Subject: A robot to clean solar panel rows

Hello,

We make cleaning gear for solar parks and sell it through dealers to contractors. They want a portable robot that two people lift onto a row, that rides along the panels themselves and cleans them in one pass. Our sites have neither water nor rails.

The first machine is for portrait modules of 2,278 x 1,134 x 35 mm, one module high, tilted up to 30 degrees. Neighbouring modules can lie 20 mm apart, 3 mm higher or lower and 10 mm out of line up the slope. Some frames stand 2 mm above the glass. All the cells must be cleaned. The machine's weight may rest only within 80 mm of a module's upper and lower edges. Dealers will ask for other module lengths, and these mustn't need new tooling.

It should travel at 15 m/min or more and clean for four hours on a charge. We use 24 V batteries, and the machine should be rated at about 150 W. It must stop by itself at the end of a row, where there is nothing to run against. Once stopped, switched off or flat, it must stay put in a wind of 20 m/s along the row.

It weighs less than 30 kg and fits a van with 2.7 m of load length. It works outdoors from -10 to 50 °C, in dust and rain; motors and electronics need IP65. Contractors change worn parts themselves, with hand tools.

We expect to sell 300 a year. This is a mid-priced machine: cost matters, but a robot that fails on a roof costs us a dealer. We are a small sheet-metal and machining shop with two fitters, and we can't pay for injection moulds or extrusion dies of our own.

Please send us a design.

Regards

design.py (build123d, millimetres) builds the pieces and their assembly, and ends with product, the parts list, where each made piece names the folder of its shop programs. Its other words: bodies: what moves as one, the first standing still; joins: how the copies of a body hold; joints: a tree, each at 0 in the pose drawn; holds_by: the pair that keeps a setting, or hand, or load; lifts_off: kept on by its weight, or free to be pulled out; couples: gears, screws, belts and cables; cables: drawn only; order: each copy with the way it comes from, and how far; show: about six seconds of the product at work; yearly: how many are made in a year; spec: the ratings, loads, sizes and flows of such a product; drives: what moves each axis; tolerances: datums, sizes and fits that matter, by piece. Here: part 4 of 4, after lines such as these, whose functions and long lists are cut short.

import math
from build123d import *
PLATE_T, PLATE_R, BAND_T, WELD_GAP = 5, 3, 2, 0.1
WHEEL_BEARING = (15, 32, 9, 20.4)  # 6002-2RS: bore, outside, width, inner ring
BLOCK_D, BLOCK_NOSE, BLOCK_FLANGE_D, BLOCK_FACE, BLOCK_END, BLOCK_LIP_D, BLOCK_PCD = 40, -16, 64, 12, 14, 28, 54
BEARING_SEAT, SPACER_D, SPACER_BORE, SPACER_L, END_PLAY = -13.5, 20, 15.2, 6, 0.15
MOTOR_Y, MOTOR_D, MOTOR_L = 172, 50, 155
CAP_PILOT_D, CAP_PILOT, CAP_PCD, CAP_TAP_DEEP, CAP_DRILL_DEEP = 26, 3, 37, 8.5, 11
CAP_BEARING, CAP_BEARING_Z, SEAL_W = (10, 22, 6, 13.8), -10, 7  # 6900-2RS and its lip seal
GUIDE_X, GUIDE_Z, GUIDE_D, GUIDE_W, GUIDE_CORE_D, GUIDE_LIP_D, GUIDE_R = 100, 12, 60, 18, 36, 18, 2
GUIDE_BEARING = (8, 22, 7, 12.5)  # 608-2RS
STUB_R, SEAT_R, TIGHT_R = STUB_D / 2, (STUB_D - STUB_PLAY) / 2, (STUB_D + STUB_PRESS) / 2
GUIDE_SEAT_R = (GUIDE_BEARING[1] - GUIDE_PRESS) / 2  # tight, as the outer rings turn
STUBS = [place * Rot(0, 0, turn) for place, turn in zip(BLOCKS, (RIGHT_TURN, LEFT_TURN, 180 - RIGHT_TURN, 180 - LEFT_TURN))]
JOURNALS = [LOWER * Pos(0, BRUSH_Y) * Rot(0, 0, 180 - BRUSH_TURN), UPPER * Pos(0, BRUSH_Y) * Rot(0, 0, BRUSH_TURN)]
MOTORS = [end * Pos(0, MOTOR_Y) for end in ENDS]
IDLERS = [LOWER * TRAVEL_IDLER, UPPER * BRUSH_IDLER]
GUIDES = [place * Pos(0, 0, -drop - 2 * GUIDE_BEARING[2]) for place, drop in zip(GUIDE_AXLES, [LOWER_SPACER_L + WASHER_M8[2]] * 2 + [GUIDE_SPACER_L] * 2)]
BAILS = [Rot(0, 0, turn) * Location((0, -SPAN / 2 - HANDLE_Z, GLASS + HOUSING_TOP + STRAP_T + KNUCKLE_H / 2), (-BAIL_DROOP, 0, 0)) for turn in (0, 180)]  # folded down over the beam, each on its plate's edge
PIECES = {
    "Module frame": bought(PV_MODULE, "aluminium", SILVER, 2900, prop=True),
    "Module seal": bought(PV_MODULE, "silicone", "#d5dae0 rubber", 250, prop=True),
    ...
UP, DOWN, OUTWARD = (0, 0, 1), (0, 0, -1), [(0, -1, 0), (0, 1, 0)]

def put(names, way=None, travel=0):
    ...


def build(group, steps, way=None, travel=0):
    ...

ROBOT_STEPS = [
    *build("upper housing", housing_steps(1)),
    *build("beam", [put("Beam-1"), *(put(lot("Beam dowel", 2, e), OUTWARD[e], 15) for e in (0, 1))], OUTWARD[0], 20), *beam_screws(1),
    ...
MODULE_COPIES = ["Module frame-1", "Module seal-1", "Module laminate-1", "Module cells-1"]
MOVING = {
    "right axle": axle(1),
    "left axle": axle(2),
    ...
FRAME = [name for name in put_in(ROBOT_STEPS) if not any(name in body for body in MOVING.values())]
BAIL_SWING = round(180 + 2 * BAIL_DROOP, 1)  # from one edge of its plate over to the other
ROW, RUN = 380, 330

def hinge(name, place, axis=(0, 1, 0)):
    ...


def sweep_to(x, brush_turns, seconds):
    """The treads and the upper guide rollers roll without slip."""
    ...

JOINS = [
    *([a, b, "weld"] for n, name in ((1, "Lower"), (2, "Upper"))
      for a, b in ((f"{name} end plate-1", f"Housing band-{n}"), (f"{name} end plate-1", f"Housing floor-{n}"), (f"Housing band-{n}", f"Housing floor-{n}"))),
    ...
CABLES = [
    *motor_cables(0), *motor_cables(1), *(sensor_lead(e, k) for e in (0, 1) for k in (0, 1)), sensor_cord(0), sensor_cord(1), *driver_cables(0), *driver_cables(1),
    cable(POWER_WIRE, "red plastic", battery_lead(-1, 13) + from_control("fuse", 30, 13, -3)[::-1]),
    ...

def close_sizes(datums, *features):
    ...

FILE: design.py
TOLERANCES = {
    "Bearing block": close_sizes([(BLOCK_PCD / 2, 0, PLATE_T), (BLOCK_D / 2, 0, 0)], ((WHEEL_BEARING[1] / 2, 0, 0), "H7")),
    "Wheel stub": close_sizes([(0, STUB_R + 1, BEARING_SEAT), (0, TIGHT_R, 0)], ((0, TIGHT_R, 0), [-0.009, 0.002])),  # 15 k6
    "Guide roller core": close_sizes([(GUIDE_CORE_D / 2 - 1, 0, 0), (GUIDE_SEAT_R, 0, GUIDE_BEARING[2])], ((GUIDE_SEAT_R, 0, GUIDE_BEARING[2]), "JS7")),
    "Motor front cap": close_sizes([(MOTOR_D / 2 - 2, 0, 0), (CAP_PILOT_D / 2, 0, CAP_PILOT / 2)], ((CAP_BEARING[1] / 2, 0, CAP_BEARING_Z / 2), "H7")),
}

product = {
    "name": "Solar panel cleaning robot",
    "yearly": 300,
    "pieces": PIECES,
    "bodies": {"module": MODULE_COPIES, "frame": FRAME, **MOVING},
    "joins": JOINS,
    "joints": [
        {"name": "travel", "type": "slide", "on": "module", "moves": "frame", "axis": [1, 0, 0], "range": [-ROW, ROW], "lifts_off": True},
        hinge("travel motor", MOTORS[0]), hinge("right axle", STUBS[0]), hinge("left axle", STUBS[1]),
        hinge("brush motor", MOTORS[1]), hinge("brush", JOURNALS[1]), hinge("travel idler", IDLERS[0]), hinge("brush idler", IDLERS[1]),
        *(hinge(f"guide roller {k + 1}", place, UP) for k, place in enumerate(GUIDES)),
        *({**hinge(f"{name} bail", place, (way, 0, 0)), "range": [0, BAIL_SWING], "holds_by": "hand"} for name, place, way in zip(("lower", "upper"), BAILS, (1, -1))),
    ],
    "couples": [
        {"follows": "right axle", "drive": "travel motor", "between": ["Axle sprocket-1", "Motor sprocket-1"], "belt": "Travel chain-1"},
        {"follows": "left axle", "drive": "travel motor", "between": ["Axle sprocket-2", "Motor sprocket-1"], "belt": "Travel chain-1"},
        {"follows": "brush", "drive": "brush motor", "between": ["Axle sprocket-3", "Motor sprocket-2"], "belt": "Brush chain-1"},
        {"follows": "travel idler", "drive": "travel motor", "between": ["Idler sprocket-1", "Motor sprocket-1"], "belt": "Travel chain-1", "crossed": True},
        {"follows": "brush idler", "drive": "brush motor", "between": ["Idler sprocket-2", "Motor sprocket-2"], "belt": "Brush chain-1"},
    ],
    "drives": [
        {"joint": "travel motor", "by": ["Travel gearmotor case-1", "Travel gearmotor shaft-1"], "rated": 4.8, "peak": 8, "speed": 360, "brake": True},
        {"joint": "brush motor", "by": ["Brush gearmotor case-1", "Brush gearmotor shaft-1"], "rated": 2.1, "peak": 4, "speed": 1800, "brake": False},
    ],
    "cables": CABLES,
    "tolerances": TOLERANCES,
    "order": [put(MODULE_COPIES), *build("robot", ROBOT_STEPS, UP, 60)],
    "show": [sweep_to(RUN, -4, 1.5), sweep_to(-RUN, 4, 3), sweep_to(0, 0, 1.5)],
    "spec": {"grams": 27000,
             "volts": 24, "watts": 150, "run_hours": 4,
             "ip": 65,  # of the box and the motors; the chain housings are only covered and drained
             "use": "outdoor", "celsius": [-10, 50]},
}
